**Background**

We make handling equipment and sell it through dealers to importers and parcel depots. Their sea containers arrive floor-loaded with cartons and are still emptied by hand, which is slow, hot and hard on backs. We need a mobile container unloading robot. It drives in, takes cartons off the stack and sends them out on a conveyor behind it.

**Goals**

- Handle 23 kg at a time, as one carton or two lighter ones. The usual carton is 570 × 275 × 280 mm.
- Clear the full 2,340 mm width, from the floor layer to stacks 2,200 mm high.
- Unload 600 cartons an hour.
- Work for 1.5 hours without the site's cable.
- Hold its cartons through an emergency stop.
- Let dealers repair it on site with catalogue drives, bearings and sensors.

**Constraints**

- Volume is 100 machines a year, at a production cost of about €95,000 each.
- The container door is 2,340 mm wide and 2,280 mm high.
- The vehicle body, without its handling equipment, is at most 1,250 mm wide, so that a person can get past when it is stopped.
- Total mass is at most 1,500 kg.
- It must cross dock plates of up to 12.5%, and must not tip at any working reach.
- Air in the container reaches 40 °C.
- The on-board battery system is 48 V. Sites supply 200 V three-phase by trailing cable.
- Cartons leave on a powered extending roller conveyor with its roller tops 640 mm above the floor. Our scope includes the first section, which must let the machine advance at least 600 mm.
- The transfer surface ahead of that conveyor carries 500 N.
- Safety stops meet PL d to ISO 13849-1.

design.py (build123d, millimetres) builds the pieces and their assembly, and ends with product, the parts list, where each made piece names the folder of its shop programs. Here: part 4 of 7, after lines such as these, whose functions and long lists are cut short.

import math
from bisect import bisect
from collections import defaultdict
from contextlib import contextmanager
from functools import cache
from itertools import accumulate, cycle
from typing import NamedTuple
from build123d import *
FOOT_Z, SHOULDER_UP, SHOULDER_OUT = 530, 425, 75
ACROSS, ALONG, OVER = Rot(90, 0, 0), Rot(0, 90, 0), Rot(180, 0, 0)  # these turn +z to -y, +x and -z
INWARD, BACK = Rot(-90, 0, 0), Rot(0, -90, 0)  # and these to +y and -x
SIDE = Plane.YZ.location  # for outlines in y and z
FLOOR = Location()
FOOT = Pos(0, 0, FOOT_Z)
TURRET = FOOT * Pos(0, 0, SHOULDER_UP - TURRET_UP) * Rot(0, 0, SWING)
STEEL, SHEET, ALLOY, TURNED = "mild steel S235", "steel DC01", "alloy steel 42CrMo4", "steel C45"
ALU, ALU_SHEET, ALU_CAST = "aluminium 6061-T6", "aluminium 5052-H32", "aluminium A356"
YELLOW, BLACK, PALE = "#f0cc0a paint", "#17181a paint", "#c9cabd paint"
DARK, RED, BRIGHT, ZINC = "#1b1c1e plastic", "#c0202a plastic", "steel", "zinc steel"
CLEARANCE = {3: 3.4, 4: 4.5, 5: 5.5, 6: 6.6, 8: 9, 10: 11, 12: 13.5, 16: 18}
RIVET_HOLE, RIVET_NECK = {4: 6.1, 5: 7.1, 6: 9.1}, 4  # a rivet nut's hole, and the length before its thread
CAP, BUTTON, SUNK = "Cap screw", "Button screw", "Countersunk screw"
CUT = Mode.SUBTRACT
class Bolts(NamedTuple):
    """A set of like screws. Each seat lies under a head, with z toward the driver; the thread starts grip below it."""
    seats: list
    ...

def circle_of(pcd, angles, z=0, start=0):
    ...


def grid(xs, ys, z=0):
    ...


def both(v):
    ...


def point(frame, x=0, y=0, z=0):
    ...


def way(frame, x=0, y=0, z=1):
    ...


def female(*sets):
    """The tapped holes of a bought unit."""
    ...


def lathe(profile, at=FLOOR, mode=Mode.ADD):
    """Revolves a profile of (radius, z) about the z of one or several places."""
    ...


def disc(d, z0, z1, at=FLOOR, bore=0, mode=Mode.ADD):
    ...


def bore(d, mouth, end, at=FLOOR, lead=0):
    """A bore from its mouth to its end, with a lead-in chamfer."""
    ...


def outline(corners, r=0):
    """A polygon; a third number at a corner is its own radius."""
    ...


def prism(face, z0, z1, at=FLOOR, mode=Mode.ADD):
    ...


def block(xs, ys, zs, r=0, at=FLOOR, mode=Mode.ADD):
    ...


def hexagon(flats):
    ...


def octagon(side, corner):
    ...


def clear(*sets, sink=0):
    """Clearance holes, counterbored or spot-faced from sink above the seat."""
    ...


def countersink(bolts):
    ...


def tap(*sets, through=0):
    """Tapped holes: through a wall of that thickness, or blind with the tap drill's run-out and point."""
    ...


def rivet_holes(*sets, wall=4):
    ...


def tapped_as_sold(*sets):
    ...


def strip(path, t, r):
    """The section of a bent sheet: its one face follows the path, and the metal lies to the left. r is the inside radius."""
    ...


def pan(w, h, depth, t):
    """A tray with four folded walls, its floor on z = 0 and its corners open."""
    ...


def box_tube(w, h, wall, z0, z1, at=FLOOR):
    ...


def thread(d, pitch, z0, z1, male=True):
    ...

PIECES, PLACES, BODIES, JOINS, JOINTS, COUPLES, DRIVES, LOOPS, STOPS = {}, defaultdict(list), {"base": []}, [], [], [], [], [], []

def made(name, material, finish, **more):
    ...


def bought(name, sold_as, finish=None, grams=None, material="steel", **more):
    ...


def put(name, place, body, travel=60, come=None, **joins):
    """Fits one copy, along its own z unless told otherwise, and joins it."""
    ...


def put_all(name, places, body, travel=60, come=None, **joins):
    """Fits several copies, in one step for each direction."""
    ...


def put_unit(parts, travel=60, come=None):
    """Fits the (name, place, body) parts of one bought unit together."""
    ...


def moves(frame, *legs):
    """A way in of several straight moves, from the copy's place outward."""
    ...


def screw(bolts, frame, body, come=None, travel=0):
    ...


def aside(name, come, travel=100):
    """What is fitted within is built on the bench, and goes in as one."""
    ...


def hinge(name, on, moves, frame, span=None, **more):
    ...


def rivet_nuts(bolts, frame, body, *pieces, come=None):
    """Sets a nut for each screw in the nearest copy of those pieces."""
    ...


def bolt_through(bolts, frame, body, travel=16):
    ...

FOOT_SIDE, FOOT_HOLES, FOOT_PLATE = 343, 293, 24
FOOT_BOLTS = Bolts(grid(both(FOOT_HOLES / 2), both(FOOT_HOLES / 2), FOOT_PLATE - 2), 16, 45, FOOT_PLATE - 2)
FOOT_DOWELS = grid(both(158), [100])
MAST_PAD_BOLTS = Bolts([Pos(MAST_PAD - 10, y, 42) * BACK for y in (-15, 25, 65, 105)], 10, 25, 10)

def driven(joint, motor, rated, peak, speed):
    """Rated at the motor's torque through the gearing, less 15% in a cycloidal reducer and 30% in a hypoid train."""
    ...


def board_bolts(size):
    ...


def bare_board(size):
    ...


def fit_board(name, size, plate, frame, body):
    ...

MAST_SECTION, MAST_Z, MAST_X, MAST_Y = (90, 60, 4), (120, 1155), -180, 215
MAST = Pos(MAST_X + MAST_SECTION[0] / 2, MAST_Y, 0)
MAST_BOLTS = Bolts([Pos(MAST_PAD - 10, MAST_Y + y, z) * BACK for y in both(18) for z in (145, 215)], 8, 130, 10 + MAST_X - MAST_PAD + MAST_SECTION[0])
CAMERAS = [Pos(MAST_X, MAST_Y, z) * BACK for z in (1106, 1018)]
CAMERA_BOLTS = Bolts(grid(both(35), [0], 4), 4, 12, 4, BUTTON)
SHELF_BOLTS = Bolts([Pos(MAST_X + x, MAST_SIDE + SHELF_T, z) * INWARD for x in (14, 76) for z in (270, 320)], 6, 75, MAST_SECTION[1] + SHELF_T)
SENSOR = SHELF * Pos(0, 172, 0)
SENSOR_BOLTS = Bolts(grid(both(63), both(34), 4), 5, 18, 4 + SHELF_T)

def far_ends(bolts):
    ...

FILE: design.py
def fit_mast():
    with aside("mast", way(TURRET * INWARD), 400):
        put("Mast", TURRET * MAST, "turret")
        rivet_nuts(CAMERA_BOLTS.at(*CAMERAS), TURRET, "turret", "Mast")
        for name in ("Mast packer", "Mast bracket"):
            put(name, TURRET, "turret", 20, way(TURRET * BACK))
        put_all("Mast sleeve", far_ends(MAST_BOLTS.at(TURRET)), "turret", 100)
        bolt_through(MAST_BOLTS, TURRET, "turret")
        put_all("Shelf sleeve", far_ends(SHELF_BOLTS.at(TURRET)), "turret", 70)
        put_all("Camera", [TURRET * c for c in CAMERAS], "turret")
        screw(CAMERA_BOLTS.at(*CAMERAS), TURRET, "turret")
    screw(MAST_PAD_BOLTS, TURRET, "turret")
    with aside("sensor shelf", way(TURRET * INWARD), 300):
        put("Sensor shelf", TURRET, "turret")
        put("Sensor head", TURRET * SENSOR, "turret")
        bolt_through(SENSOR_BOLTS, TURRET * SENSOR, "turret")
    bolt_through(SHELF_BOLTS, TURRET, "turret")


def close_mast():
    put("Mast cap", TURRET * MAST * Pos(0, 0, MAST_Z[1]), "turret", press="Mast-1")


# ================================================================ base: chassis
HALF, FRONT, REAR, CORNER, SKIRT, PANEL = 500, 270, -1140, 60, 50, 2
DECK_Z, DECK_SLOPE, DECK_T = 724, 3.5, 8
DECK = Pos(0, 0, DECK_Z) * Rot(DECK_SLOPE, 0, 0)
KEEL, TRAY, SEAT_T, LEDGE_Z = (55, 75), (330, 350), 28, 460  # underside and top of the two chassis plates
POST, WALL, SEAMS = 40, 3, (-1050, -20)
AXLES, TRACK, TYRE = (55, -925), 290, 250
DRIVE_SPOTS = [Pos(TRACK, AXLES[0], TRAY[0]), Pos(-TRACK, AXLES[1], TRAY[0]) * Rot(0, 0, 180)]
CASTER_SPOTS = [Pos(-TRACK, AXLES[0], TRAY[0]), Pos(TRACK, AXLES[1], TRAY[0])]
WHEEL_UNIT_BOLTS = Bolts(grid(both(70), both(70), TRAY[1] - TRAY[0]), 12, 35, TRAY[1] - TRAY[0])
# four jacks beside the wheels are run down on to the floor whenever the arm works: they carry the base rigidly, on a track of 900
STEADY_X, STEADY_D, STEADY_CLEAR, STEADY_STROKE = 450, 60, 45, 70
STEADIES = [Pos(side * STEADY_X, y - side * 125, TRAY[0]) * Rot(0, 0, 90 - 90 * side) for y in AXLES for side in both(1)]
STEADY_BOLTS, STEADY_SOCKET = Bolts(grid([-4], both(21), TRAY[1] - TRAY[0]), 8, 30, TRAY[1] - TRAY[0]), Pos(-12, 0, 30)
LEFT, RIGHT = Plane((-HALF, 0, 0), (0, -1, 0), (-1, 0, 0)).location, Plane((HALF, 0, 0), (0, 1, 0), (1, 0, 0)).location  # seen from outside: x to the right, y up
SIDE_SCREWS = [(y, z) for y in (-1010, -540, -60) for z in (65, 340)] + [(SEAMS[0] + 8, 440), (SEAMS[0] + 8, 620), (SEAMS[1] - 8, 680)]
LEFT_BOLTS = Bolts([LEFT * Pos(-y, z) for y, z in SIDE_SCREWS], 5, 12, PANEL, BUTTON)
RIGHT_BOLTS = Bolts([RIGHT * Pos(y, z) for y, z in SIDE_SCREWS], 5, 12, PANEL, BUTTON)
REAR_BOLTS = Bolts([Pos(x, REAR, z) * ACROSS for x in both(120) for z in (65, 340)] + [side * Pos(k * (SEAMS[0] - 8), z) for side, k in ((LEFT, -1), (RIGHT, 1)) for z in (340, 450, 560)], 5, 12, PANEL, BUTTON)
FRONT_BOLTS = Bolts([Pos(x, FRONT, z) * INWARD for x in both(400) for z in (65, 340)], 5, 12, PANEL, BUTTON)
TOW_T, TOW_X, TOW_Z = 8, (372, 438), (354, 480)  # each tow bracket is screwed, above and below its pin, to a post on the tray
TOW_BOLTS = Bolts([Pos(side * x, REAR - TOW_T, z) * ACROSS for side in both(1) for x in (388, 422) for z in (374, 460)], 10, 25, TOW_T + PANEL)
TOW_POSTS = grid(both(sum(TOW_X) / 2), [REAR + PANEL])
CABLE_WAYS = [Pos(side * (HALF - 48), y) for side, y in ((1, FRONT - 46), (-1, FRONT - 36), (-1, REAR + 46), (1, REAR + 36))]  # down to the corners: to a scanner and to a light by turns
EARTH = Pos(-376, -186, TRAY[1]) * Rot(0, 0, -45)
SOCKET_SIZES = {"heavy-duty": (78, 46, 4), "SB175": (58, 29, 3), "SB50": (39, 20, 2), "M23": (24, 24, 11), "M12": (14, 14, 6), "RJ45": (17, 16, 1), "pluggable": (34, 18, 1), "Mini-Fit": (13, 13, 1)}


class Unit(NamedTuple):
    """A boxed electrical unit on two mounting flanges. A port is its plug, its face, and its two coordinates on that face."""
    size: tuple
    place: Location
    screw: int = 5
    ports: dict = {}

    def mouth(self, port):
        (_, face, u, v), (w, d, h) = self.ports[port], self.size
        return {"+x": Pos(w / 2, u, v) * SIDE, "-x": Pos(-w / 2, u, v) * SIDE * OVER, "+y": Pos(u, d / 2, v) * INWARD, "-y": Pos(u, -d / 2, v) * ACROSS, "+z": Pos(u, v, h)}[face] * Pos(0, 0, 5)

    @property
    def bolts(self):
        return Bolts(grid(both(self.size[0] / 2 - 12) if self.size[0] > 100 else [0], both(self.size[1] / 2 + 10), 3), self.screw, {5: 12, 8: 20}[self.screw], 3)


BATTERY = Unit((480, 860, 190), Pos(0, -435, KEEL[1]) * Rot(0, 0, 90), 8,
               {"inverter": ("SB175", "+z", -75, 150), "wheels": ("SB50", "+z", -150, 130), "controls": ("Mini-Fit 2x2", "+z", -125, 95)})
CONTROLLER = Unit((340, 400, 245), Pos(326, -622, TRAY[1]), 5,
                  {"J1": ("M23 6", "-x", -175, 32), "J2": ("M23 6", "-x", -132, 32), "J3": ("M23 6", "-x", -80, 115),
                   "motors": ("heavy-duty 24", "-x", -68, 55), "encoders": ("heavy-duty 46", "-x", -153, 95), "supply": ("M23 4", "-x", -138, 205),
                   "stop": ("M12 12", "-x", 80, 180), "vacuum": ("M12 4", "-y", 60, 40), "link": ("RJ45", "-x", 160, 180), "cells": ("Mini-Fit 2x1", "+y", -150, 130), "pendant": ("M12 8", "+y", -96, 205)})
INVERTER = Unit((220, 380, 150), Pos(-310, -620, TRAY[1]), 5,
                {"battery": ("SB175", "+x", 0, 100), "arm": ("M23 4", "+x", -100, 120), "shore": ("M23 4", "+y", 50, 110), "blower": ("M23 4", "-y", 70, 120), "belt": ("M23 4", "-y", -60, 120)})
COMPUTER = Unit((200, 150, 70), Pos(270, -290, TRAY[1]), 5,
                {"top camera": ("RJ45", "-x", -60, 22), "low camera": ("RJ45", "-x", -32, 22), "lidar": ("RJ45", "-x", -4, 22), "supply": ("Mini-Fit 2x1", "-x", 28, 22), "drive 1": ("M12 5", "-x", 56, 22),
                 "arm": ("RJ45", "-x", -60, 46), "scanner 1": ("RJ45", "-x", -4, 46), "scanner 2": ("RJ45", "-x", 28, 46), "drive 2": ("M12 5", "-x", 56, 46)})
CONVERTER = Unit((100, 70, 45), Pos(-100, -1060, TRAY[1]), 5, {"terminals": ("pluggable 5.08 8", "+y", 26, 25)})
CONTACTOR = Unit((100, 70, 120), Pos(-140, -880, TRAY[1]), 5,
                 {"coils": ("Mini-Fit 2x3", "+x", -10, 40), "battery": ("SB50", "+y", -24, 55), "drive 1": ("SB50", "+y", 24, 55), "drive 2": ("SB50", "-y", -24, 55)})
BLOWER = Unit((130, 190, 25), Pos(115, -1005, TRAY[1]), 8)
BLOWER_OUTLET, EXHAUST_WAY = Pos(-35, -63), 54  # under its silencer: a pipe leads the hot air down through both chassis plates, clear of each
STARTER = Unit((130, 80, 62), Pos(290, -1066, TRAY[1]), 5, {"supply": ("M23 4", "+y", -42, 34), "motor": ("M23 4", "+y", 2, 34), "coil": ("M12 4", "+y", 44, 34)})
SAFETY = Unit((120, 70, 100), Pos(-275, -105, TRAY[1]), 5, {"terminals": ("pluggable 3.81 22", "+z", 0, 14), "fields": ("pluggable 3.81 8", "+z", 35, -18)})
# the scanners stand out at two opposite corners, so that each looks along two sides, in a plane 119 above the floor and under the belt's cross tubes
SCANNER_OUT, SCANNER_NOTCH = 6, (96, 150)
SCANNERS = [Unit((80, 80, 50), Pos(side * (HALF + SCANNER_OUT), y + side * SCANNER_OUT, KEEL[0]) * Rot(0, 0, 135 - 90 * side), 5, {"chain": ("M12 12", "+z", -75, -14), "data": ("M12 4", "+z", -75, 14)})
            for side, y in ((1, FRONT), (-1, REAR))]
SCANNER_BOLTS = Bolts(grid([-28], both(50), 3), 5, 10, 3)
STOP_BOARD_SIZE = (150, 100)
# Two antivalent pairs choose among four field sets: dock (4.5 m round J1: the 2.5 m sweep and a walker's approach; the arm's 0.5 s stop ramp enlarges this, by how much has to be worked out), doorway, container, and travel with the arm folded.
# Each scanner's second OSSD pair is on while it finds the container's wall as its reference contour; without that, the safety controller falls back to the dock's field.
FIELD_LINES = "FIELD_A NOT_FIELD_A FIELD_B NOT_FIELD_B"
STOP_SOCKETS = {"J1": (-58, -40, "+24V_IN GND"),
                "J2": (-20, -40, "TEST_A RIGHT_A TEST_B RIGHT_B TEST_A LEFT_A TEST_B LEFT_B TEST_A PENDANT_A TEST_B PENDANT_B ARM_A1 ARM_A2 ARM_B1 ARM_B2"),
                "J3": (46, 40, " ".join(f"+24V GND {end}_1 {end}_2 {end}_WALL_1 {end}_WALL_2 {FIELD_LINES}" for end in ("FRONT", "REAR"))),
                "J4": (56, 0, "RUN_A RUN_B GND TEST_A TAIL_A TEST_B TAIL_B +24V RESET GND"),
                "J5": (44, -40, "RUN_A RUN_B GND RELAYS_OFF FEEDBACK RUN_A RUN_B GND +24V MANUAL READY GND"),
                "J6": (-46, 40, "+24V_AUX " * 7 + "GND " * 7),
                "J7": (2, 40, "+24V GND TEST_A TEST_B RIGHT_A RIGHT_B LEFT_A LEFT_B PENDANT_A PENDANT_B TAIL_A TAIL_B OUT_A OUT_B FEEDBACK RESET MANUAL READY FRONT_1 FRONT_2 REAR_1 REAR_2"),
                "J8": (58, 20, f"FRONT_WALL_1 FRONT_WALL_2 REAR_WALL_1 REAR_WALL_2 {FIELD_LINES}")}
BOARD_TRAY = Pos(-250, -290, TRAY[1])
BOARD_TRAY_BOLTS = Bolts(grid(both(88), [0], 2), 5, 12, 2)
SADDLE_EYE, SADDLE_D, SADDLE_HALF = 33, 52, 43
SADDLE_PLATE, SADDLE_POST = 3, 40  # posts lift the turning bundle clear of the cables that cross under it
SADDLE_BOLTS = Bolts(grid([0], both(33), 2 * SADDLE_EYE + SADDLE_PLATE), 6, 80, 2 * (SADDLE_EYE + SADDLE_PLATE))
SADDLE_STUDS = Bolts([s * Pos(0, 0, -SADDLE_BOLTS.grip - SADDLE_POST) for s in SADDLE_BOLTS.seats], 6, 10, 0)
BASE_SADDLE = Pos(45, -470, TRAY[1] + SADDLE_POST + SADDLE_PLATE) * Rot(0, 0, 90)


def socket(plug, mouth):
    w, h, r = SOCKET_SIZES[plug.split()[0]]
    block(both(w / 2), both(h / 2), (-5, 0), r, mouth)
    block(both(w / 2 - 1.5), both(h / 2 - 1.5), (-1, 0), max(r - 1.5, 0), mouth, CUT)


def chassis_plate(zs):
    block(both(HALF - PANEL), (REAR + PANEL, FRONT - PANEL), zs, CORNER)
    for bolts in (LEFT_BOLTS, RIGHT_BOLTS, REAR_BOLTS, FRONT_BOLTS):
        tap(bolts._replace(seats=[s for s in bolts.seats if zs[0] < s.position.Z < zs[1]]))


@made("Keel plate", STEEL, BLACK)
def make_keel_plate():
    with BuildPart() as part:
        chassis_plate(KEEL)
        block(both(195), both(160), KEEL, 160, grid(both(TRACK - 35), AXLES), CUT)
        bore(STEADY_D + 2, 0, -TRAY[0], STEADIES)
        bore(EXHAUST_WAY, 0, -TRAY[1], BLOWER.place * BLOWER_OUTLET)
        for xs, half in (((-98, 0), 43), ((-44, 20), 90)):
            block(xs, both(half), (0, KEEL[1]), 4, [u.place for u in SCANNERS], CUT)
        block(both(12), both(20), (-10, 36), at=[p * LIGHT_LEAD for p in LIGHTS], mode=CUT)
        tap(BATTERY.bolts.at(BATTERY.place), through=KEEL[1] - KEEL[0])
    return part.part


@made("Scanner shelf", STEEL, BLACK)
def make_scanner_shelf():
    half = [(-125, 20), (-46, 62), (-12, 62), (44, 24)]
    with BuildPart() as part:
        prism(outline([(x, -y) for x, y in half] + half[::-1], 10), -8, 0)
        tap(SCANNER_BOLTS, through=8)
    return part.part


@made("Tray plate", STEEL, BLACK)
def make_tray_plate():
    with BuildPart() as part:
        chassis_plate(TRAY)
        bore(40, *TRAY, CABLE_WAYS[::2])
        bore(20, *TRAY, CABLE_WAYS[1::2])
        for x, ys in ((-432, (-482, -178)), (-452, (-760, -620))):  # room for the supply niche and the low fan
            block((-HALF - 10, x), ys, TRAY, 6, mode=CUT)
        block((-185, -75), (-620, -470), TRAY, 25, mode=CUT)
        bore(80, 0, 20, DRIVE_SPOTS)
        bore(EXHAUST_WAY, 0, -TRAY[1], BLOWER.place * BLOWER_OUTLET)
        bore(18, 0, -40, [p * STEADY_SOCKET for p in STEADIES])
        clear(WHEEL_UNIT_BOLTS.at(*DRIVE_SPOTS, *CASTER_SPOTS), STEADY_BOLTS.at(*STEADIES))
        tap(*(u.bolts.at(u.place) for u in (CONTROLLER, INVERTER, COMPUTER, CONVERTER, CONTACTOR, BLOWER, STARTER, SAFETY)), BOARD_TRAY_BOLTS.at(BOARD_TRAY), SADDLE_STUDS.at(BASE_SADDLE), through=TRAY[1] - TRAY[0])
    return part.part


@made("Bulkhead", STEEL, BLACK)
def make_bulkhead():
    with BuildPart() as part:
        block(both(HALF - 50), (KEEL[1], TRAY[0]), both(6), at=ACROSS)
        block(both(130), (150, 300), both(6), 40, ACROSS, CUT)
    return part.part


@made("Keel post", STEEL, BLACK)
def make_keel_post():
    with BuildPart() as part:
        box_tube(POST, POST, WALL, 0, TRAY[0] - KEEL[1])
    return part.part


@made("Tow post", STEEL, BLACK)
def make_tow_post():
    with BuildPart() as part:
        block(both((TOW_X[1] - TOW_X[0]) / 2), (TRAY[1], TOW_Z[1]), (-20, 0), at=ACROSS)
        tap(TOW_BOLTS.seen_from(TOW_POSTS[1]), through=20)
    return part.part


@made("Seat web", STEEL, BLACK)
def make_seat_web():
    with BuildPart() as part:
        prism(outline([(-190, TRAY[1]), (200, TRAY[1]), (180, FOOT_Z - SEAT_T), (-180, FOOT_Z - SEAT_T)]), -10, 10, SIDE)
    return part.part


SEAT_FACING, SEAT_TOOLING = 2, grid(both(188), both(110))  # the mill holds the seat by these holes, beside the faced band


@made("Arm seat", STEEL, BLACK)
def make_arm_seat():
    with BuildPart() as part:
        block(both(200), both(190), (-SEAT_T, SEAT_FACING), 15)
        block(both(FOOT_SIDE / 2 + 3), both(190), (0, SEAT_FACING), mode=CUT)
        bore(CLEARANCE[6], SEAT_FACING, -SEAT_T, SEAT_TOOLING)
        bore(220, 0, -SEAT_T)
        tap(FOOT_BOLTS, through=SEAT_T)
        bore(12, 0, -SEAT_T, FOOT_DOWELS)
    return part.part


def deck_post(y):
    with BuildPart() as part:
        box_tube(POST, POST, WALL, TRAY[1], DECK_Z + 20)
        block(both(50), (y - 60, y + 60), (-DECK_T, 200), at=Pos(0, -y) * DECK, mode=CUT)
        bore(RIVET_HOLE[5], *both(POST), [Pos(0, p.Y - y, p.Z) * ALONG for s in RIGHT_BOLTS.seats + REAR_BOLTS.seats[-2:] if abs((p := s.position).Y - y) < POST / 2])
    return part.part


@made("Rear post", STEEL, BLACK)
def make_rear_post():
    return deck_post(SEAMS[0])


@made("Front post", STEEL, BLACK)
def make_front_post():
    return deck_post(SEAMS[1])


# ---------------------------------------------------------------- wheel units
DRIVE_UNIT = "steer-and-drive wheel unit 48 V: braked 1 kW motor with 30:1 gearbox, 400 W steering motor, both with drives, two outlets fused at 4 A that loop supply and CAN on, 250 PU tyre, 1000 kg"
BIG_CASTER = "sprung heavy swivel castor, 200 PU wheel, 1000 kg"
DRIVE_PORTS = [Pos(0, 27, z) * INWARD for z in (33, 54)]
DRIVE_OUTLETS = [Pos(x, -27, 40) * ACROSS for x in (13, -13)]  # for the jack on its own side, and for the one across the base
HUB_Z, CASTER_HUB = TYRE / 2 - TRAY[0], Pos(0, -50, 100 - TRAY[0]) * ALONG


def slewing_ring():
    block(both(92), both(92), (-16, 0), 14)
    disc(170, -44, -16)
    bore(120.1, -44, -16)
    bore(140, -36.05, -23.95)
    tapped_as_sold(WHEEL_UNIT_BOLTS)


def swivel_fork(hub):
    y, z = hub.position.Y, hub.position.Z
    disc(120, -58, -18)
    disc(139.9, -36, -24)
    block(both(58), (y - 55, 60), (-66, -50), 8)
    for x in (-58, 46):
        prism(outline([(y - 50, -60), (y - 32, z - 30, 22), (y + 32, z - 30, 22), (52, -60)]), x, x + 12, SIDE)
    disc(30, *both(58), hub)


def wheel(d, width, axle, hub):
    r, w = d / 2, width / 2
    with BuildPart() as part:
        half = [(axle / 2 + 0.04, hub / 2), (axle, hub / 2), (axle + 0.06 * r, 0.3 * w), (0.68 * r, 0.3 * w), (0.74 * r, w), (r - 0.2 * w, w), (r, 0.7 * w)]
        lathe(half + [(a, -b) for a, b in half[::-1]])
    return part.part


@bought("Drive mount", DRIVE_UNIT, "#44474c paint", 9000, threads=female(WHEEL_UNIT_BOLTS))
def make_drive_mount():
    with BuildPart() as part:
        block((-215, -60), both(38), (-40, 0), 20)
        slewing_ring()
        prism(octagon(60, 10), -170, -40, Pos(-186, 0))
        block(both(28), both(22), (0, 64), 8)
        for plug, mouth in zip(("SB50", "M12", "M12", "M12"), DRIVE_PORTS + DRIVE_OUTLETS):
            socket(plug, mouth)
    return part.part


@bought("Drive fork", DRIVE_UNIT, "#44474c paint", 17000)
def make_drive_fork():
    hub = Pos(0, 0, HUB_Z) * ALONG
    with BuildPart() as part:
        swivel_fork(hub)
        lathe([(0, 58), (66, 58), (66, 122), (50, 124), (50, 140), (0, 140)], hub)
        lathe([(0, -58), (62, -58), (62, -92), (45, -104), (0, -104)], hub)
    return part.part


@bought("Drive wheel", DRIVE_UNIT, "#b5542a plastic", 12000)
def make_drive_wheel():
    return wheel(TYRE, 80, 30, 91.8)


@bought("Caster mount", BIG_CASTER, ZINC, 6000, threads=female(WHEEL_UNIT_BOLTS))
def make_caster_mount():
    with BuildPart() as part:
        slewing_ring()
    return part.part


@bought("Caster fork", BIG_CASTER, ZINC, 8000)
def make_caster_fork():
    with BuildPart() as part:
        swivel_fork(CASTER_HUB)
    return part.part

@bought("Caster wheel", BIG_CASTER, "#b5542a plastic", 6500)
def make_caster_wheel():
    return wheel(200, 80, 30, 91.8)


STEADY = "electric levelling jack 48 V 150 W, 3.5 kN, 70 stroke: in-line motor with drive on CAN, ball screw, load sensing, and a brake that holds 12 kN"
RAM_TOP = -150


@bought("Stabiliser column", STEADY, "#44474c paint", 3400, threads=female(STEADY_BOLTS))
def make_stabiliser_column():
    """Bears under the tray plate; the keel plate's hole takes its side load."""
    with BuildPart() as part:
        disc(STEADY_D, KEEL[0] - TRAY[0], 0)
        chamfer(part.edges().filter_by(GeomType.CIRCLE), 1)
        disc(16, -STEADY_SOCKET.position.Z, -5, STEADY_SOCKET)
        socket("M12", STEADY_SOCKET)
        bore(40.1, RAM_TOP, -TRAY[0])
        bore(48.1, RAM_TOP, RAM_TOP - 15 - STEADY_STROKE)
        tapped_as_sold(STEADY_BOLTS)
    return part.part


@bought("Stabiliser ram", STEADY, "blackened steel", 1400)
def make_stabiliser_ram():
    sole = STEADY_CLEAR - TRAY[0]
    with BuildPart() as part:
        lathe([(0, sole), (28, sole), (30, sole + 2), (30, sole + 8), (20, sole + 8), (20, RAM_TOP - 15), (24, RAM_TOP - 15), (24, RAM_TOP), (0, RAM_TOP)])
    return part.part


# ---------------------------------------------------------------- electrical units
def cased(unit, fins=0):
    w, d, h = unit.size
    block(both(w / 2), both(d / 2), (0, h), 4)
    block(both(w / 2), both(d / 2 + 20), (0, 3), 4)
    if fins:
        block(both(3), both(d / 2), (h - 10, h), at=grid([(k - (fins - 1) / 2) * 14 for k in range(fins)], [0]), mode=CUT)
    for port, (plug, *_) in unit.ports.items():
        socket(plug, unit.mouth(port))
    clear(unit.bolts)


def plain_unit(unit, fins=0):
    with BuildPart() as part:
        cased(unit, fins)
    return part.part


@bought("Battery", "LiFePO4 battery 48 V 280 Ah with BMS, protection, thermistors, and a 250 A main contactor with precharge ahead of all outlets, fused at 110, 50 and 8 A", "#2f4f78 paint", 125000)
def make_battery():
    return plain_unit(BATTERY)


ARM_CONTROLLER = "six-axis robot controller 200 V 3 kVA: rectifier, servo amplifiers (J1 and J2 20 A, 60 A peak; J3 10 A, 30 A peak) with two-channel safe stop 1 (monitored ramp, then torque off), brake outputs, processor, safety I/O, safe position check of joints and tool"
CONTROLLER_FACE = CONTROLLER.place.inverse() * RIGHT * Pos(0, 0, -4)
CONTROLLER_KNOBS = {f"Controller {name}": CONTROLLER_FACE * Pos(y, 538, -2) for name, y in (("key", -640), ("start", -590), ("stop", -545), ("breaker", -482))}


@bought("Arm controller", ARM_CONTROLLER, PALE, 23800)
def make_arm_controller():
    face = CONTROLLER_FACE
    with BuildPart() as part:
        cased(CONTROLLER)
        for d in range(36, 85, 12):
            disc(d, -3, 0, face * Pos(-760, 490), d - 8, CUT)
        block(both(43), both(1.5), (-3, 0), at=[face * Pos(-760, 490) * Rot(0, 0, a) for a in both(45)])
        block(both(2), (548, 578), (-3, 0), at=[face * Pos(y, 0) for y in range(-800, -700, 10)], mode=CUT)
        for ys in ((-675, -518), (-513, -450)):
            block(ys, (495, 580), (-2, 0), 4, face, CUT)
    return part.part


def knob(profile, handle=None):
    with BuildPart() as part:
        lathe([(0, 0), *profile])
        if handle:
            block(both(handle[0]), both(handle[1]), (2, handle[2]), 1)
    return part.part


MUSHROOM, LENS, BEZEL = [(15, 0), (15, 12), (20, 14), (20, 24), (14, 29), (0, 30)], [(14.5, 0), (14.5, 7), (10, 13), (0, 14)], [(14.5, 0), (14.5, 12), (0, 12)]


@bought("Controller key", ARM_CONTROLLER, "chrome", 60, "zinc")
def make_controller_key():
    return knob(BEZEL, (1.5, 12, 36))


@bought("Controller start", ARM_CONTROLLER, "#22c060 plastic", 20, "PC")
def make_controller_start():
    return knob(LENS)


@bought("Controller stop", ARM_CONTROLLER, RED, 45, "PA6")
def make_controller_stop():
    return knob(MUSHROOM)


@bought("Controller breaker", ARM_CONTROLLER, DARK, 75, "PA6")
def make_controller_breaker():
    return knob([(27, 0), (27, 6), (22, 10), (0, 10)], (5, 22, 22))


@bought("Inverter", "inverter-charger 48 V to 200 V three-phase 6 kVA, with residual-current and outlet breakers", "#3d6fa8 paint", 20000, "aluminium")
def make_inverter():
    return plain_unit(INVERTER, 13)


@bought("Computer", "fanless vision computer 24 V 90 W with PoE and CAN ports", "#55585c paint", 3200, "aluminium")
def make_computer():
    return plain_unit(COMPUTER, 12)


@bought("Converter", "DC-DC converter 48 V to 24 V 180 W, current limited", "aluminium", 520, "aluminium")
def make_converter():
    return plain_unit(CONVERTER, 6)


@bought("Contactor", "enclosed pair of DC contactors in series, 48 V 100 A, with 24 V coils, mirror contacts, precharge and two outlets fused at 30 A", DARK, 1400, "PBT-GF30")
def make_contactor():
    return plain_unit(CONTACTOR)


@bought("Blower starter", "enclosed motor starter 200 V 1.1 kW: contactor with 24 V coil and overload relay", "#8f9298 plastic", 650, "PC")
def make_blower_starter():
    return plain_unit(STARTER)


@bought("Safety controller", "safety controller 24 V 4 W, PL e: 20 inputs for contacts and OSSDs, two test pulse outputs, six safe outputs, monitored reset and feedback", "#d9b50f plastic", 420, "PC")
def make_safety_controller():
    return plain_unit(SAFETY)


STUD_COLLAR, LUGS = 6, 2  # the face that the ring lugs lie on, and their thickness


@bought("Earth stud", "earthing weld stud M6 with collar", ZINC, 11, threads=thread(6, 1, STUD_COLLAR, 20))
def make_earth_stud():
    with BuildPart() as part:
        lathe([(0, 0), (7, 0), (7, STUD_COLLAR), (3, STUD_COLLAR), (3, 20), (0, 20)])
    return part.part


@bought("Earth nut", "serrated flange nut DIN 6923 M6", ZINC, 3, threads=thread(6, 1, 0, 6, False))
def make_earth_nut():
    with BuildPart() as part:
        lathe([(0, 0), (7, 0), (7, 1), (5, 2), (0, 2)])
        prism(hexagon(10), 0, 6)
        bore(6, 0, 6)
    return part.part


def fit_stud(place, on, body="base", travel=60):
    put("Earth stud", place, body, travel, weld=on)
    put("Earth nut", place * Pos(0, 0, STUD_COLLAR + LUGS), body, travel)  # run on loose, and tightened on the lugs


BLOWER_AXIS = Pos(0, 0, 150) * ALONG
BLOWER_INLET, BLOWER_SOCKET = Pos(-75, 0, 150) * SIDE * OVER, Pos(95, 40, 244) * INWARD
OUTLET_THREAD, OUTLET_DEEP, PIPE_D, PIPE_BORE = (41.91, 2.309), 15, 42.4, 36  # ISO 7-1 thread 1 1/4, and EN 10255 pipe DN 32
# a wall parts the blower's corner from the electronics; the blower's filter lies in its hole, and the controller fills its notch
BAY_X, BAY_Y, BAY_T, BAY_GAP = BLOWER.place.position.X - 72, CONTROLLER.place.position.Y - CONTROLLER.size[1] / 2, 3, 3
BAY_GROMMET, GROMMET_D = Pos(BAY_X, -868, TRAY[1] + 40) * ALONG, 50


@bought("Blower", "side-channel vacuum blower 200 V 1.1 kW, -35 kPa, 100 m3/h open, with relief valve, filter with seven push-in ports, silencer with Rp 1 1/4 outlet and rubber mounts", "#9da1a6 paint", 19000, "aluminium",
        threads=[{"male": False, "d": OUTLET_THREAD[0], "pitch": OUTLET_THREAD[1], "from": point(BLOWER_OUTLET), "to": point(BLOWER_OUTLET, z=OUTLET_DEEP + 4)}])
def make_blower():
    with BuildPart() as part:
        cased(BLOWER)
        block(both(45), both(60), (25, 70), 8)
        lathe([(0, -75), (46, -75), (46, -45), (100, -45), (120, -25), (120, 15), (100, 35), (72, 35), (72, 230), (62, 245), (0, 245)], BLOWER_AXIS)
        disc(62, -28, 125, BLOWER_OUTLET * Pos(0, 0, 48) * ALONG)
        bore(OUTLET_THREAD[0], 0, OUTLET_DEEP + 4, BLOWER_OUTLET, 1)
        bore(PIPE_BORE, 0, 48, BLOWER_OUTLET)
        block((66, 80), both(2), (45, 220), at=[BLOWER_AXIS * p for p in circle_of(0, 16)])
        block((60, 130), both(35), (205, 262), 5)
        socket("M23", BLOWER_SOCKET)
    return part.part


@bought("Exhaust pipe", "galvanised steel pipe nipple DN 32 x 310, R 1 1/4 at one end", ZINC, 960, threads=thread(*OUTLET_THREAD, -6, OUTLET_DEEP))
def make_exhaust_pipe():
    end, r = KEEL[0] - TRAY[1], OUTLET_THREAD[0] / 2
    with BuildPart() as part:
        lathe([(PIPE_BORE / 2, end), (PIPE_D / 2, end), (PIPE_D / 2, -6), (r, -6), (r, OUTLET_DEEP - 1), (r - 1, OUTLET_DEEP), (PIPE_BORE / 2, OUTLET_DEEP)])
    return part.part


@made("Blower wall", STEEL, BLACK)
def make_blower_wall():
    (w, _, h), top = CONTROLLER.size, point(DECK, 0, BAY_Y - 2 * BAY_T, -DECK_T)[2]
    with BuildPart() as part:
        prism(strip([(BAY_X, REAR + PANEL + BAY_GAP), (BAY_X, BAY_Y), (HALF - PANEL - BAY_GAP, BAY_Y)], BAY_T, BAY_T), TRAY[1], top)
        block(both(HALF), (2 * REAR, 0), (-DECK_T, 200), at=DECK, mode=CUT)
        block((-w / 2 - BAY_GAP, w), (0, h + BAY_GAP), both(HALF), at=CONTROLLER.place * ACROSS, mode=CUT)
        bore(100, -20, 20, BLOWER.place * BLOWER_INLET)
        bore(GROMMET_D, 0, -BAY_T, BAY_GROMMET)
    return part.part


@bought("Wall grommet", "open rubber grommet for a 50 hole in 3 mm, 40 bore", "black rubber", 14, "rubber EPDM")
def make_wall_grommet():
    r, lip = GROMMET_D / 2, GROMMET_D / 2 + 4
    with BuildPart() as part:
        lathe([(21, 3), (lip - 2, 3), (lip, 0), (r, 0), (r, -BAY_T), (lip, -BAY_T), (lip - 2, -BAY_T - 3), (21, -BAY_T - 3), (20, -BAY_T - 1), (20, 1)])
    return part.part


@bought("Laser scanner", "safety laser scanner 24 V 4 W, 275 degrees, 5 m protective range, four field sets on two control input pairs, contour monitoring, two OSSD pairs", "#2c2e31 plastic", 670, "PC")
def make_laser_scanner():
    unit = SCANNERS[0]
    _, d, h = unit.size
    with BuildPart() as part:
        prism(outline([(-95, -d / 2, 20), (d / 2, -d / 2, 38), (d / 2, d / 2, 38), (-95, d / 2, 20)]), 0, h)
        block((-40, -16), both(60), (0, SCANNER_BOLTS.grip), 4)
        lathe([(0, h), (30, h), (38, 78), (38, 86), (0, 86)])
        for port, (plug, *_) in unit.ports.items():
            socket(plug, unit.mouth(port))
        clear(SCANNER_BOLTS)
    return part.part


@made("Board tray", ALU_SHEET, "aluminium")
def make_board_tray():
    with BuildPart() as part:
        block(both(98), both(56), (0, 2), 5)
        clear(BOARD_TRAY_BOLTS)
        bore(4.2, -2, 2, board_bolts(STOP_BOARD_SIZE).seats)
    return part.part


@made("Stop board", "FR4", "green plastic")
def make_stop_board():
    return bare_board(STOP_BOARD_SIZE)


@bought("Cable saddle", "clamp half DIN 3015-1, group 6, for 52", DARK, 35, "PP")
def make_cable_saddle():
    with BuildPart() as part:
        block(both(15), both(SADDLE_HALF), (-SADDLE_EYE, 0), 3)
        bore(SADDLE_D, -15, 15, ALONG)
        bore(7, 0, -70, SADDLE_BOLTS.at(Pos(0, 0, -SADDLE_EYE)).seats)
    return part.part


@bought("Saddle post", "hexagon spacer M6 x 40, male and female, 13 across flats", ZINC, 45, threads=thread(6, 1, 0, -SADDLE_STUDS.length) + thread(6, 1, SADDLE_POST, SADDLE_POST - 12, False))
def make_saddle_post():
    with BuildPart() as part:
        prism(hexagon(13), 0, SADDLE_POST)
        disc(SADDLE_STUDS.d, -SADDLE_STUDS.length, 0)
        bore(SADDLE_BOLTS.d, SADDLE_POST, SADDLE_POST - 12)
    return part.part


@bought("Saddle plate", "cover plate DIN 3015-1, group 6", ZINC, 58)
def make_saddle_plate():
    with BuildPart() as part:
        block(both(15), both(SADDLE_HALF), (2 * SADDLE_EYE, 2 * SADDLE_EYE + SADDLE_PLATE), 3)
        clear(SADDLE_BOLTS)
    return part.part


# ---------------------------------------------------------------- deck and panels
DECK_LID = (both(HALF - 55), (REAR + 50, FRONT - 45))
DECK_BOLTS = Bolts(grid(both(430), (-1040, -640, -240, 170), PANEL) + grid(both(160), [REAR + 65], PANEL) + grid(both(230), (REAR + 65, FRONT - 58), PANEL), 5, 10, PANEL, BUTTON)
LID_HOLE, DECK_SEAM, BACKING_T = 6.5, 0.5, 3  # the lid's screws lie 1.5 m apart, so their holes are wide
COLLAR_HALF, COLLAR_BOLTS = 185, Bolts(grid(both(172), both(165), PANEL), 3, 6, PANEL, SUNK)
FILLER_BOLTS = DECK_BOLTS._replace(seats=grid(both(160), [FRONT - 58], PANEL))
DECK_HATCH = Pos(140, -870, PANEL)
DECK_HATCH_D, DECK_HATCH_BOLTS = 190, Bolts(circle_of(172, 3), 3, 6, PANEL, SUNK)
FANS = [LEFT * Pos(*p) for p in ((255, 600), (430, 592), (690, 357))]
FAN_BOLTS = Bolts(grid(both(77), both(65), 3), 4, 12, 3, BUTTON)


class Niche(NamedTuple):
    """A tray welded behind an opening in a side panel."""
    mouth: Location
    w: int
    h: int
    depth: int
    buttons: tuple = ()

    @property
    def floor(self):
        return self.mouth * Pos(0, 0, -PANEL - self.depth)

    def button(self, k):
        return self.floor * Pos(*self.buttons[k], PANEL)


SUPPLY_NICHE = Niche(LEFT * Pos(330, 408), 290, 214, 60, ((-90, 32), (20, 42)))
KEY_NICHE = Niche(LEFT * Pos(728, 558), 166, 200, 45, ((-35, 10), (35, -25), (35, 50)))
STOP_NICHE = Niche(RIGHT * Pos(-968, 602), 100, 92, 25, ((0, 0),))
PENDANT_NICHE = Niche(RIGHT * Pos(-222, 555), 350, 180, 100)
PENDANT_BOLTS = Bolts([p * OVER for p in grid(both(80), [0])], 5, 12, PANEL, BUTTON)
PENDANT_SOCKET, TERMINALS, LIGHT_LEAD = Pos(-120, 0, PANEL) * OVER, Pos(0, 0, -38) * OVER, Rot(0, 0, -45) * Pos(-14, CORNER) * ACROSS
LIGHTS = [Pos(x, y, 68) * Rot(0, 0, turn) * OVER for x, y, turn in ((CORNER - HALF, FRONT - CORNER, 135), (HALF - CORNER, REAR + CORNER, 315))]
SCANNER_LIGHT_LEAD = Pos(-12, SCANNERS[0].size[1] / 2 + 2, 25) * BACK
EXHAUST, GUARD_T = RIGHT * Pos(-968, 492), 2
GUARD_BOLTS = Bolts(grid(both(52.5), both(52.5), GUARD_T), 4, 12, GUARD_T + PANEL, BUTTON)  # through guard and panel into the fan
BAY_FAN_TABS = Pos(59.5, -30, -30) * ALONG
BAY_VENTS = [Pos(x, REAR, z) * ACROSS for x in range(85, 296, 70) for z in range(490, 591, 10)]  # fresh air for the blower, behind the belt


@made("Deck frame", STEEL, BLACK)
def make_deck_frame():
    with BuildPart() as part:
        block(both(HALF), (REAR - 2, FRONT), (-DECK_T, 0), CORNER)
        block(both(415), (REAR + 80, FRONT - 72), (-DECK_T, 0), 30, mode=CUT)
        tap(DECK_BOLTS, FILLER_BOLTS, through=DECK_T)
    return part.part


@made("Deck brow", STEEL, BLACK)
def make_deck_brow():
    with BuildPart() as part:
        prism(strip([(HALF, 4), (HALF, FRONT), (-HALF, FRONT), (-HALF, 4)], 3, CORNER - 3), -44, -DECK_T)
    return part.part


@made("Deck rim", SHEET, BLACK)
def make_deck_rim():
    """Welded on the frame, level with the lid that lies in it."""
    (x0, x1), (y0, y1) = DECK_LID
    with BuildPart() as part:
        block(both(HALF), (REAR - 2, FRONT), (0, PANEL), CORNER)
        block((x0 - 1, x1 + 1), (y0 - 1, y1 + 1), (0, PANEL), 31, mode=CUT)
    return part.part


@made("Deck lid", SHEET, BLACK)
def make_deck_lid():
    """Open toward the front, so that it draws off backward from under the turret. Collar, filler and hatch lie flush in it."""
    slot = COLLAR_HALF + DECK_SEAM
    with BuildPart() as part:
        block(*DECK_LID, (0, PANEL), 30)
        block(both(slot), (-slot, 2 * FRONT), (0, PANEL), 10, mode=CUT)
        bore(DECK_HATCH_D + 2 * DECK_SEAM, 0, -PANEL, DECK_HATCH)
        bore(LID_HOLE, 0, -PANEL, DECK_BOLTS.seats)
    return part.part


@made("Collar ledge", STEEL, BLACK)
def make_collar_ledge():
    """Welded under the lid round its slot"""
    inside, outside, end = COLLAR_HALF - 22, COLLAR_HALF + 20, COLLAR_HALF + 9
    with BuildPart() as part:
        prism(outline([(-outside, end), (-outside, -outside), (outside, -outside), (outside, end), (inside, end), (inside, -inside), (-inside, -inside), (-inside, end)], 8), -BACKING_T, 0)
        tap(COLLAR_BOLTS, through=BACKING_T)
    return part.part


@made("Hatch ledge", STEEL, BLACK)
def make_hatch_ledge():
    """Welded under the lid round its hatch"""
    with BuildPart() as part:
        disc(DECK_HATCH_D + 30, -PANEL - BACKING_T, -PANEL, bore=DECK_HATCH_D - 34)
        tap(DECK_HATCH_BOLTS, through=BACKING_T)
    return part.part


@made("Deck filler", SHEET, BLACK)
def make_deck_filler():
    """Closes the lid's slot ahead of the turret"""
    with BuildPart() as part:
        block(both(COLLAR_HALF), (COLLAR_HALF + DECK_SEAM, DECK_LID[1][1]), (0, PANEL), 2)
        clear(FILLER_BOLTS)
    return part.part


@made("Deck collar", SHEET, BLACK)
def make_deck_collar():
    split, side = DECK_SEAM / 2, COLLAR_HALF
    with BuildPart() as part:
        prism(outline([(split, -side), (side, -side, 10), (side, side, 10), (split, side)]), 0, PANEL)  # one of two halves
        bore(270, 0, PANEL)
        countersink(COLLAR_BOLTS)
    return part.part


@made("Deck hatch", SHEET, BLACK)
def make_deck_hatch():
    with BuildPart() as part:
        disc(DECK_HATCH_D, -PANEL, 0)
        countersink(DECK_HATCH_BOLTS)
    return part.part


def side_panel(x, niches):
    under = lambda y: DECK_Z - DECK_T - 1 + y * math.tan(math.radians(DECK_SLOPE))
    y0 = SEAMS[0] + 0.5
    prism(outline([(y0, SKIRT), (2, SKIRT), (2, under(2)), (y0, under(y0))], 2), x, x + PANEL, SIDE)
    for n in niches:
        block(both(n.w / 2 - 5), both(n.h / 2 - 5), (-PANEL, 0), 8, n.mouth, CUT)


@made("Left panel", SHEET, BLACK)
def make_left_panel():
    with BuildPart() as part:
        side_panel(-HALF, (SUPPLY_NICHE, KEY_NICHE))
        block(both(63), both(61), (-PANEL, 0), 3, FANS, CUT)
        clear(LEFT_BOLTS)
        rivet_holes(FAN_BOLTS.at(*FANS))
    return part.part


@made("Right panel", SHEET, BLACK)
def make_right_panel():
    with BuildPart() as part:
        side_panel(HALF - PANEL, (STOP_NICHE, PENDANT_NICHE))
        block((-10, FRONT + SCANNER_OUT - SCANNER_NOTCH[0]), (SKIRT, SCANNER_NOTCH[1] - 1), (-PANEL, 0), 2, RIGHT)  # closes the slot by which the front panel passes the scanner
        block((-816, -430), (438, 590), (-PANEL, 0), 6, RIGHT, CUT)
        block(both(30), both(3), (-PANEL, 0), 3, [RIGHT * p for p in grid((-752, -682), range(290, 421, 13))], CUT)
        bore(112, 0, -PANEL, EXHAUST)
        clear(RIGHT_BOLTS, GUARD_BOLTS.at(EXHAUST))
    return part.part


def end_panel(y, seam, top, light, scanner):
    side = math.copysign(HALF, y - seam)
    prism(strip([(side, seam), (side, y), (-side, y), (-side, seam)], PANEL, CORNER - PANEL), SKIRT, top)
    block(both(SCANNER_NOTCH[0]), both(abs(y - seam) + 10), (0, SCANNER_NOTCH[1]), at=Pos(*point(scanner.place)[:2]), mode=CUT)
    bore(12.5, 0, PANEL, light * LIGHT_LEAD)


@made("Rear panel", SHEET, BLACK)
def make_rear_panel():
    with BuildPart() as part:
        end_panel(REAR, SEAMS[0] - 0.5, 645, LIGHTS[1], SCANNERS[1])
        bore(22.5, 0, -PANEL, [BELT_OUTLET, STOP_OUTLET])
        block(both(30), both(3), (-PANEL, 0), 3, BAY_VENTS, CUT)
        clear(REAR_BOLTS, TOW_BOLTS)
    return part.part


@made("Front panel", SHEET, BLACK)
def make_front_panel():
    with BuildPart() as part:
        end_panel(FRONT, 3, LEDGE_Z - PANEL, LIGHTS[0], SCANNERS[0])
        clear(FRONT_BOLTS)
    return part.part


@made("Front ledge", SHEET, BLACK)
def make_front_ledge():
    with BuildPart() as part:
        prism(outline([(HALF, 3), (HALF, FRONT, CORNER), (-HALF, FRONT, CORNER), (-HALF, 3), (-280, 3), (-280, 215, 10), (280, 215, 10), (280, 3)]), LEDGE_Z - PANEL, LEDGE_Z)
    return part.part


@made("Pedestal shroud", SHEET, BLACK)
def make_pedestal_shroud():
    with BuildPart() as part:
        prism(strip([(HALF - 4, 6), (290, 6), (290, 225), (-290, 225), (-290, 6), (4 - HALF, 6)], PANEL, 3), LEDGE_Z, 692)
    return part.part


def niche(n):
    with BuildPart() as part:
        pan(n.w, n.h, n.depth, PANEL)
        if n.buttons:
            bore(22.5, 0, PANEL, [Pos(*b) for b in n.buttons])  # IEC 60947-5-1 holes
        else:
            clear(PENDANT_BOLTS)
            bore(24, 0, PANEL, PENDANT_SOCKET)
    return part.part


@made("Supply niche", SHEET, BLACK)
def make_supply_niche():
    with BuildPart() as part:
        add(niche(SUPPLY_NICHE))
        block((-25, 45), both(2), (-SUPPLY_NICHE.w / 2, 0), 2, [SIDE * p for p in grid([0], (18, 28, 38))], CUT)  # vents in its front wall
    return part.part


@made("Key niche", SHEET, BLACK)
def make_key_niche():
    return niche(KEY_NICHE)


@made("Stop niche", SHEET, BLACK)
def make_stop_niche():
    return niche(STOP_NICHE)


@made("Pendant niche", SHEET, BLACK)
def make_pendant_niche():
    return niche(PENDANT_NICHE)


@bought("Pendant", "teach tablet 24 V 10 W with emergency stop and enabling switch, in its dock", "#2c3138 plastic", 1300, "ABS", threads=female(PENDANT_BOLTS))
def make_pendant():
    with BuildPart() as part:
        block(both(145), both(72), (PANEL, 52), 22)
        fillet(part.edges().group_by(Axis.Z)[-1], 8)
        block(both(105), both(54), (49, 52), 4, mode=CUT)
        tapped_as_sold(PENDANT_BOLTS)
    return part.part


@bought("Filter fan", "louvred filter fan 24 V 4 W, 120 frame", "#dcdcd6 plastic", 420, "ABS")
def make_filter_fan():
    with BuildPart() as part:
        block(both(85), both(73), (0, 3), 8)
        block(both(71), both(68), (3, 9), 5)
        block(both(62), both(60), (-40, 0), 4)
        block(both(62), both(2.5), (2, 9), at=grid([0], range(-55, 56, 11)), mode=CUT)
        block(both(4), (42, 68), (4, 9), mode=CUT)  # the finger slot that opens the louvre
        disc(112, -40, 4, bore=44, mode=CUT)
        block((20, 58), both(2), (-40, -10), at=circle_of(0, 7))
        clear(FAN_BOLTS)
    return part.part


@bought("Extract fan", "axial fan 24 V 12 W, 119 x 119 x 38, 285 m3/h free, ball bearings, to 70 C, aluminium frame tapped M4", BLACK, 390, "aluminium", threads=female(GUARD_BOLTS))
def make_extract_fan():
    """Blows out through the guard."""
    back = -PANEL - 38
    with BuildPart() as part:
        block(both(59.5), both(59.5), (back, -PANEL), 4)
        disc(114, back, -PANEL, bore=50, mode=CUT)
        block((24, 58), both(2), (back + 2, -PANEL - 10), at=circle_of(0, 7))
        tapped_as_sold(GUARD_BOLTS)
    return part.part


@bought("Fan guard", "finger guard for a 120 fan", "#55585c paint", 40)
def make_fan_guard():
    t = GUARD_T
    with BuildPart() as part:
        block(both(72), both(1), (0, t), at=[Rot(0, 0, a) for a in both(45)])
        disc(34, 0, t)
        for d in range(48, 119, 14):
            disc(d, 0, t, bore=d - 4)
        disc(10, -t, 0, GUARD_BOLTS.seats)
        clear(GUARD_BOLTS)
    return part.part


@bought("Corner light", "self-adhesive LED signal strip 24 V 1 W, with a socket in its back", "#e6e2f5 plastic", 14, "silicone")
def make_corner_light():
    with BuildPart() as part:
        prism(strip([(CORNER + 4, -22), (CORNER + 4, CORNER + 4), (-22, CORNER + 4)], 4, CORNER), -12, 12, Rot(0, 0, -45))
        disc(12.2, 0, 4, LIGHT_LEAD, 9)  # the socket's boot lines the panel's hole
    return part.part


@bought("Scanner light", "self-adhesive LED signal strip 24 V 1 W, with solder pads", "#e6e2f5 plastic", 14, "silicone")
def make_scanner_light():
    r = SCANNERS[0].size[1] / 2 + 4
    with BuildPart() as part:
        prism(strip([(-12, -r), (r, -r), (r, r), (-12, r)], 4, 38), 4, 28)
    return part.part


BELT_OUTLET, STOP_OUTLET = Pos(-250, REAR, 440) * ACROSS, Pos(-40, REAR, 440) * ACROSS
REAR_EARTH, LEFT_EARTH = BELT_OUTLET * Pos(-90, 0, -PANEL) * OVER, SUPPLY_NICHE.floor * Pos(-40, -23) * OVER * Rot(0, 0, 180)
M22 = thread(22, 1.5, 0, -14)


def panel_device(profile, handle=None):
    with BuildPart() as part:
        lathe([(0, -38), (10, -38), (10, -14), (11, -14), (11, 0), (0, 0)])
        add(knob(profile, handle))
    return part.part


@bought("Stop button", "emergency stop button 22 mm, two NC contacts 24 V 2 A", RED, 45, "PA6", threads=M22)
def make_stop_button():
    return panel_device(MUSHROOM)


@bought("Green lamp", "LED indicator 22 mm 24 V", "#22c060 plastic", 20, "PC", threads=M22)
def make_green_lamp():
    return panel_device(LENS)


@bought("Key switch", "key switch 22 mm 24 V 2 A, two positions, with key", "chrome", 60, "zinc", threads=M22)
def make_key_switch():
    return panel_device(BEZEL, (1.5, 12, 44))


@bought("Selector switch", "selector switch 22 mm 24 V 2 A, three positions", DARK, 35, "PA6", threads=M22)
def make_selector_switch():
    return panel_device(BEZEL, (3, 14, 26))


ISOLATOR = "four-pole rotary isolator 22 mm 250 V 20 A, lockable"
POLES = Pos(0, 0, -62) * OVER  # its terminals: a row in and a row out, 10 from pole to pole
POLES_IN, POLES_OUT, FOURTH_POLE = POLES * Pos(-5, 14), POLES * Pos(-5, -14), POLES * Pos(15, 0) * Rot(0, 0, 90)


@bought("Main switch", ISOLATOR, DARK, 70, "PA6", threads=M22)
def make_main_switch():
    with BuildPart() as part:
        add(panel_device([(22, 0), (20, 18), (0, 18)], (6, 28, 36)))
        block(both(32), both(32), (0, 6), 4)
    return part.part


@bought("Switch block", ISOLATOR, "#8f9298 plastic", 110, "PA6")
def make_switch_block():
    with BuildPart() as part:
        block(both(23), both(23), (POLES.position.Z, -14), 3)
        bore(20, -14, TERMINALS.position.Z)
    return part.part


@bought("Signal socket", "circular signal socket M23, 12 pins, 24 V 2 A, rear nut", ZINC, 70, "zinc", threads=M22)
def make_signal_socket():
    return panel_device([(15, 0), (15, 4), (11.5, 4), (11.5, 18), (9, 18), (9, 17), (0, 17)])


@bought("Panel socket", "circular power socket M23 250 V 20 A, rear nut", ZINC, 75, "zinc", threads=M22)
def make_panel_socket():
    return panel_device([(16, 0), (16, 4), (11.5, 4), (11.5, 18), (9, 18), (9, 17), (0, 17)])


@bought("Panel inlet", "circular power inlet M23 250 V 20 A, with pins, rear nut", ZINC, 75, "zinc", threads=M22)
def make_panel_inlet():
    return panel_device([(16, 0), (16, 4), (11.5, 4), (11.5, 22), (9, 22), (9, 8), (0, 8)])


@bought("Panel nut", "ring nut M22x1.5", DARK, 3, "PA6", threads=thread(22, 1.5, 0, 7, False))
def make_panel_nut():
    with BuildPart() as part:
        prism(hexagon(27), 0, 7)
        bore(22, 0, 7)
    return part.part


def fit_device(name, place, body="base"):
    put(name, place, body, 110)
    put("Panel nut", place * Pos(0, 0, -PANEL) * OVER, body, 40)
    if name == "Main switch":
        put("Switch block", place, body, 40, way(place, z=-1))


def fit_unit(name, unit, come=None, travel=420, screws_come=None):
    put(name, unit.place, "base", travel, come)
    screw(unit.bolts, unit.place, "base", screws_come)


WHEELS, STEADY_JOINTS = [], [f"{end} {side} jack" for end in ("front", "rear") for side in ("left", "right")]
UP, DOWN, AHEAD, ASTERN = [0, 0, 1], [0, 0, -1], [0, 1, 0], [0, -1, 0]

def fit_base():
    keel = put("Keel plate", FLOOR, "base")  # the chassis is MIG welded
    walls = put_all("Bulkhead", [Pos(0, y) for y in (-150, -720)], "base", weld=keel)
    walls += put_all("Keel post", grid(both(HALF - 125), (FRONT - 30, REAR + 30), KEEL[1]), "base", weld=keel)
    put_all("Scanner shelf", [u.place for u in SCANNERS], "base", 20, DOWN, weld=keel)
    tray = put("Tray plate", FLOOR, "base", weld=walls)
    put_all("Tow post", TOW_POSTS, "base", weld=tray)
    seat = put("Arm seat", FOOT, "base", weld=put_all("Seat web", grid(both(178), [0]), "base", weld=tray))
    posts = [p for name, y in zip(("Rear post", "Front post"), SEAMS) for p in put_all(name, grid(both(HALF - PANEL - POST / 2), [y]), "base", weld=tray)]
    posts.append(put("Blower wall", FLOOR, "base", weld=tray))  # stitch welded, not all along
    put("Deck brow", DECK, "base", 300, way(DECK * INWARD), weld=put("Deck frame", DECK, "base", weld=posts))
    put("Deck rim", DECK, "base", weld="Deck frame-1")
    rivet_nuts(LEFT_BOLTS._replace(seats=[s for b in (LEFT_BOLTS, RIGHT_BOLTS, REAR_BOLTS) for s in b.seats if s.position.Z > TRAY[1]]), FLOOR, "base", "Rear post", "Front post")
    put_all("Foot dowel", [FOOT * d * Pos(0, 0, -16) for d in FOOT_DOWELS], "base", press=seat)
    for kind, spots, hub in (("Drive", DRIVE_SPOTS, Pos(0, 0, HUB_Z) * ALONG), ("Caster", CASTER_SPOTS, CASTER_HUB)):
        for end, spot in zip(("front", "rear"), spots):
            swivel, roll = f"{end} {kind.lower()} swivel", f"{end} {kind.lower()} wheel"
            parts = put_unit([(f"{kind} mount", spot, "base"), (f"{kind} fork", spot, swivel), (f"{kind} wheel", spot * hub, roll)], 400, DOWN)
            screw(WHEEL_UNIT_BOLTS, spot, "base")
            hinge(swivel, "base", swivel, spot, [-90, 90] if kind == "Drive" else None)
            hinge(roll, swivel, roll, spot * hub)
            WHEELS.append([roll, parts[2]])
            if kind == "Drive":
                driven(swivel, parts, 120, 300, 90)
                driven(roll, parts[1:], 85, 220, 400)
    put("Battery", BATTERY.place, "base", 1000, [1, 0, 0])
    for k, side in enumerate(both(120)):
        screw(BATTERY.bolts._replace(seats=BATTERY.bolts.seats[k::2]), BATTERY.place, "base", moves(BATTERY.place, (0, 0, 25), (0, side, 0)))
    for unit in SCANNERS:
        scanner = put("Laser scanner", unit.place, "base", 150, way(unit.place * ALONG))
        screw(SCANNER_BOLTS, unit.place, "base")
        put("Scanner light", unit.place, "base", 80, way(unit.place * ALONG), glue=scanner)
    put_unit([("Arm controller", CONTROLLER.place, "base"), *((name, CONTROLLER.place * spot, "base") for name, spot in CONTROLLER_KNOBS.items())], 420, [1, 0, 0])
    screw(CONTROLLER.bolts, CONTROLLER.place, "base")
    fit_unit("Blower starter", STARTER, ASTERN, screws_come=moves(FLOOR, (0, 0, 80), (0, -220, 0)))
    fit_unit("Safety controller", SAFETY)
    fit_unit("Inverter", INVERTER, [-1, 0, 0])
    put("Wall grommet", BAY_GROMMET, "base", 20, snap="Blower wall-1")
    put("Blower", BLOWER.place, "base", come=moves(FLOOR, (8, 0, 0), (0, -420, 0)))
    for k, come in enumerate((moves(FLOOR, (0, 0, 25), (0, -120, 0)), UP)):
        screw(BLOWER.bolts._replace(seats=BLOWER.bolts.seats[k::2]), BLOWER.place, "base", come, 420)
    put("Exhaust pipe", BLOWER.place * BLOWER_OUTLET, "base", 330, DOWN)  # set with PTFE thread sealant
    fit_unit("Converter", CONVERTER, ASTERN)
    fit_unit("Computer", COMPUTER)
    fit_unit("Contactor", CONTACTOR)
    for name, spot in zip(STEADY_JOINTS, STEADIES):
        parts = put_unit([("Stabiliser column", spot, "base"), ("Stabiliser ram", spot, name)], 330, DOWN)
        screw(STEADY_BOLTS, spot, "base", moves(FLOOR, (0, 0, 50), (0, -200, 0)) if name == STEADY_JOINTS[-1] else None)
        JOINTS.append({"name": name, "type": "slide", "on": "base", "moves": name, "at": point(spot), "axis": DOWN, "range": [0, STEADY_STROKE]})
        STOPS.extend({"joint": name, "at": at, "between": parts} for at in (0, STEADY_STROKE))
        driven(name, parts, 3500, 6000, 30)
    with aside("stop board", UP, 400):
        fit_board("Stop board", STOP_BOARD_SIZE, put("Board tray", BOARD_TRAY, "base"), BOARD_TRAY, "base")
    screw(BOARD_TRAY_BOLTS, BOARD_TRAY, "base")
    fit_stud(EARTH, tray, travel=400)
    put_all("Saddle post", SADDLE_STUDS.at(BASE_SADDLE).seats, "base", 400)
    put("Saddle plate", BASE_SADDLE * Pos(0, 0, 2 * SADDLE_EYE) * OVER, "base", 400, UP)
    put("Cable saddle", BASE_SADDLE * Pos(0, 0, SADDLE_EYE), "base", 400)


def close_saddle():
    put("Cable saddle", BASE_SADDLE * Pos(0, 0, SADDLE_EYE) * OVER, "base", 400, UP)
    put("Saddle plate", BASE_SADDLE, "base", 400)
    screw(SADDLE_BOLTS, BASE_SADDLE, "base")


def fit_deck():
    with aside("deck lid", moves(DECK, (0, 0, 10), (0, -1500, 0))):
        lid = put("Deck lid", DECK, "base")
        for name, place in (("Collar ledge", DECK), ("Hatch ledge", DECK * DECK_HATCH)):
            put(name, place, "base", 20, way(DECK, z=-1), weld=lid)
    screw(DECK_BOLTS, DECK, "base")
    put("Deck filler", DECK, "base", come=moves(DECK, (0, 0, 6), (0, 200, 0)))
    screw(FILLER_BOLTS, DECK, "base")
    for half in circle_of(0, 2):
        put("Deck collar", DECK * half, "base", 320, moves(DECK * half, (0, 0, 6), (600, 0, 0)))
    screw(COLLAR_BOLTS, DECK, "base")  # the turret is swung aside for the driver


def close_base():
    with aside("nose", AHEAD, 300):
        panel = put("Front panel", FLOOR, "base")
        put("Pedestal shroud", FLOOR, "base", weld=put("Front ledge", FLOOR, "base", weld=panel))  # stitch welded, not all along
    screw(FRONT_BOLTS, FLOOR, "base")
    with aside("rear panel", ASTERN, 120):
        rear = put("Rear panel", FLOOR, "base")
        fit_stud(REAR_EARTH, rear)
        fit_device("Signal socket", STOP_OUTLET)
        fit_device("Panel socket", BELT_OUTLET)
    screw(REAR_BOLTS, FLOOR, "base")
    for light, on in zip(LIGHTS, (panel, rear)):
        put("Corner light", light, "base", 60, way(light * LIGHT_LEAD, z=-1), glue=on)
    with aside("left panel", way(LEFT), 130):
        panel = put("Left panel", FLOOR, "base")
        for name, n in (("Supply niche", SUPPLY_NICHE), ("Key niche", KEY_NICHE)):
            put(name, n.floor, "base", 20, way(RIGHT), weld=panel)
        fit_stud(LEFT_EARTH, "Supply niche-1")
        rivet_nuts(FAN_BOLTS.at(*FANS), FLOOR, "base", "Left panel")
        for name, place in (("Panel inlet", SUPPLY_NICHE.button(0)), ("Main switch", SUPPLY_NICHE.button(1)), ("Green lamp", KEY_NICHE.button(0)), ("Key switch", KEY_NICHE.button(1)), ("Stop button", KEY_NICHE.button(2))):
            fit_device(name, place)
        put_all("Filter fan", FANS, "base")
        screw(FAN_BOLTS.at(*FANS), FLOOR, "base")
    screw(LEFT_BOLTS, FLOOR, "base")
    with aside("right panel", way(RIGHT), 130):
        panel = put("Right panel", FLOOR, "base")
        for name, n in (("Stop niche", STOP_NICHE), ("Pendant niche", PENDANT_NICHE)):
            put(name, n.floor, "base", 20, way(LEFT), weld=panel)
        fit_device("Stop button", STOP_NICHE.button(0))
        put("Extract fan", EXHAUST, "base", come=way(LEFT))
        put("Fan guard", EXHAUST, "base")
        screw(GUARD_BOLTS, EXHAUST, "base")
        put("Pendant", PENDANT_NICHE.floor, "base", 120)
        screw(PENDANT_BOLTS, PENDANT_NICHE.floor, "base")
    screw(RIGHT_BOLTS, FLOOR, "base")
    put("Deck hatch", DECK * DECK_HATCH, "base")
    screw(DECK_HATCH_BOLTS, DECK * DECK_HATCH, "base")


# ================================================================ belt module, its drums, bed and drive
RAIL_X, RAIL_T, RAIL_Y, RAIL_Z = 464, 6, (-1215, -2080), (568, 644)
DRUM_D, DRUM_Y, DRUM_Z, BELT_HALF = 76, (-1250, -2040), 608, 445
DRUMS = [Pos(0, y, DRUM_Z) * ALONG for y in DRUM_Y]
LEG_X, BELT_LEG_Y, BELT_LEG_Z = RAIL_X - POST / 2, (-1315, -1930), (112, 562)
OUTWARD = ((-1, BACK), (1, ALONG))


def side_bolts(x, spots, d, length, grip, head=CAP):
    return Bolts([Pos(side * x, y, z) * turn for side, turn in OUTWARD for y, z in spots], d, length, grip, head)


RAIL_BOLTS = side_bolts(RAIL_X + RAIL_T, [(y, z) for y in BELT_LEG_Y for z in (515, 545)], 6, 16, RAIL_T)
BED_BOLTS = side_bolts(RAIL_X + RAIL_T, [(y + dy, z) for y in (-1340, -1950) for dy in both(30) for z in (582, 626)] + [(-1645, 604)], 5, 16, RAIL_T, BUTTON)
DRUM_BOLTS = side_bolts(RAIL_X + RAIL_T, [(DRUM_Y[0] + y, DRUM_Z) for y in both(12)] + [(DRUM_Y[1], DRUM_Z)], 8, 20, RAIL_T)
JACK_Y, JACK_BAR = DRUM_Y[1] + 24, 12
JACK_BOLTS = Bolts([p * OVER for p in grid(both(15), [0], -RAIL_T)], 5, 16, RAIL_T)
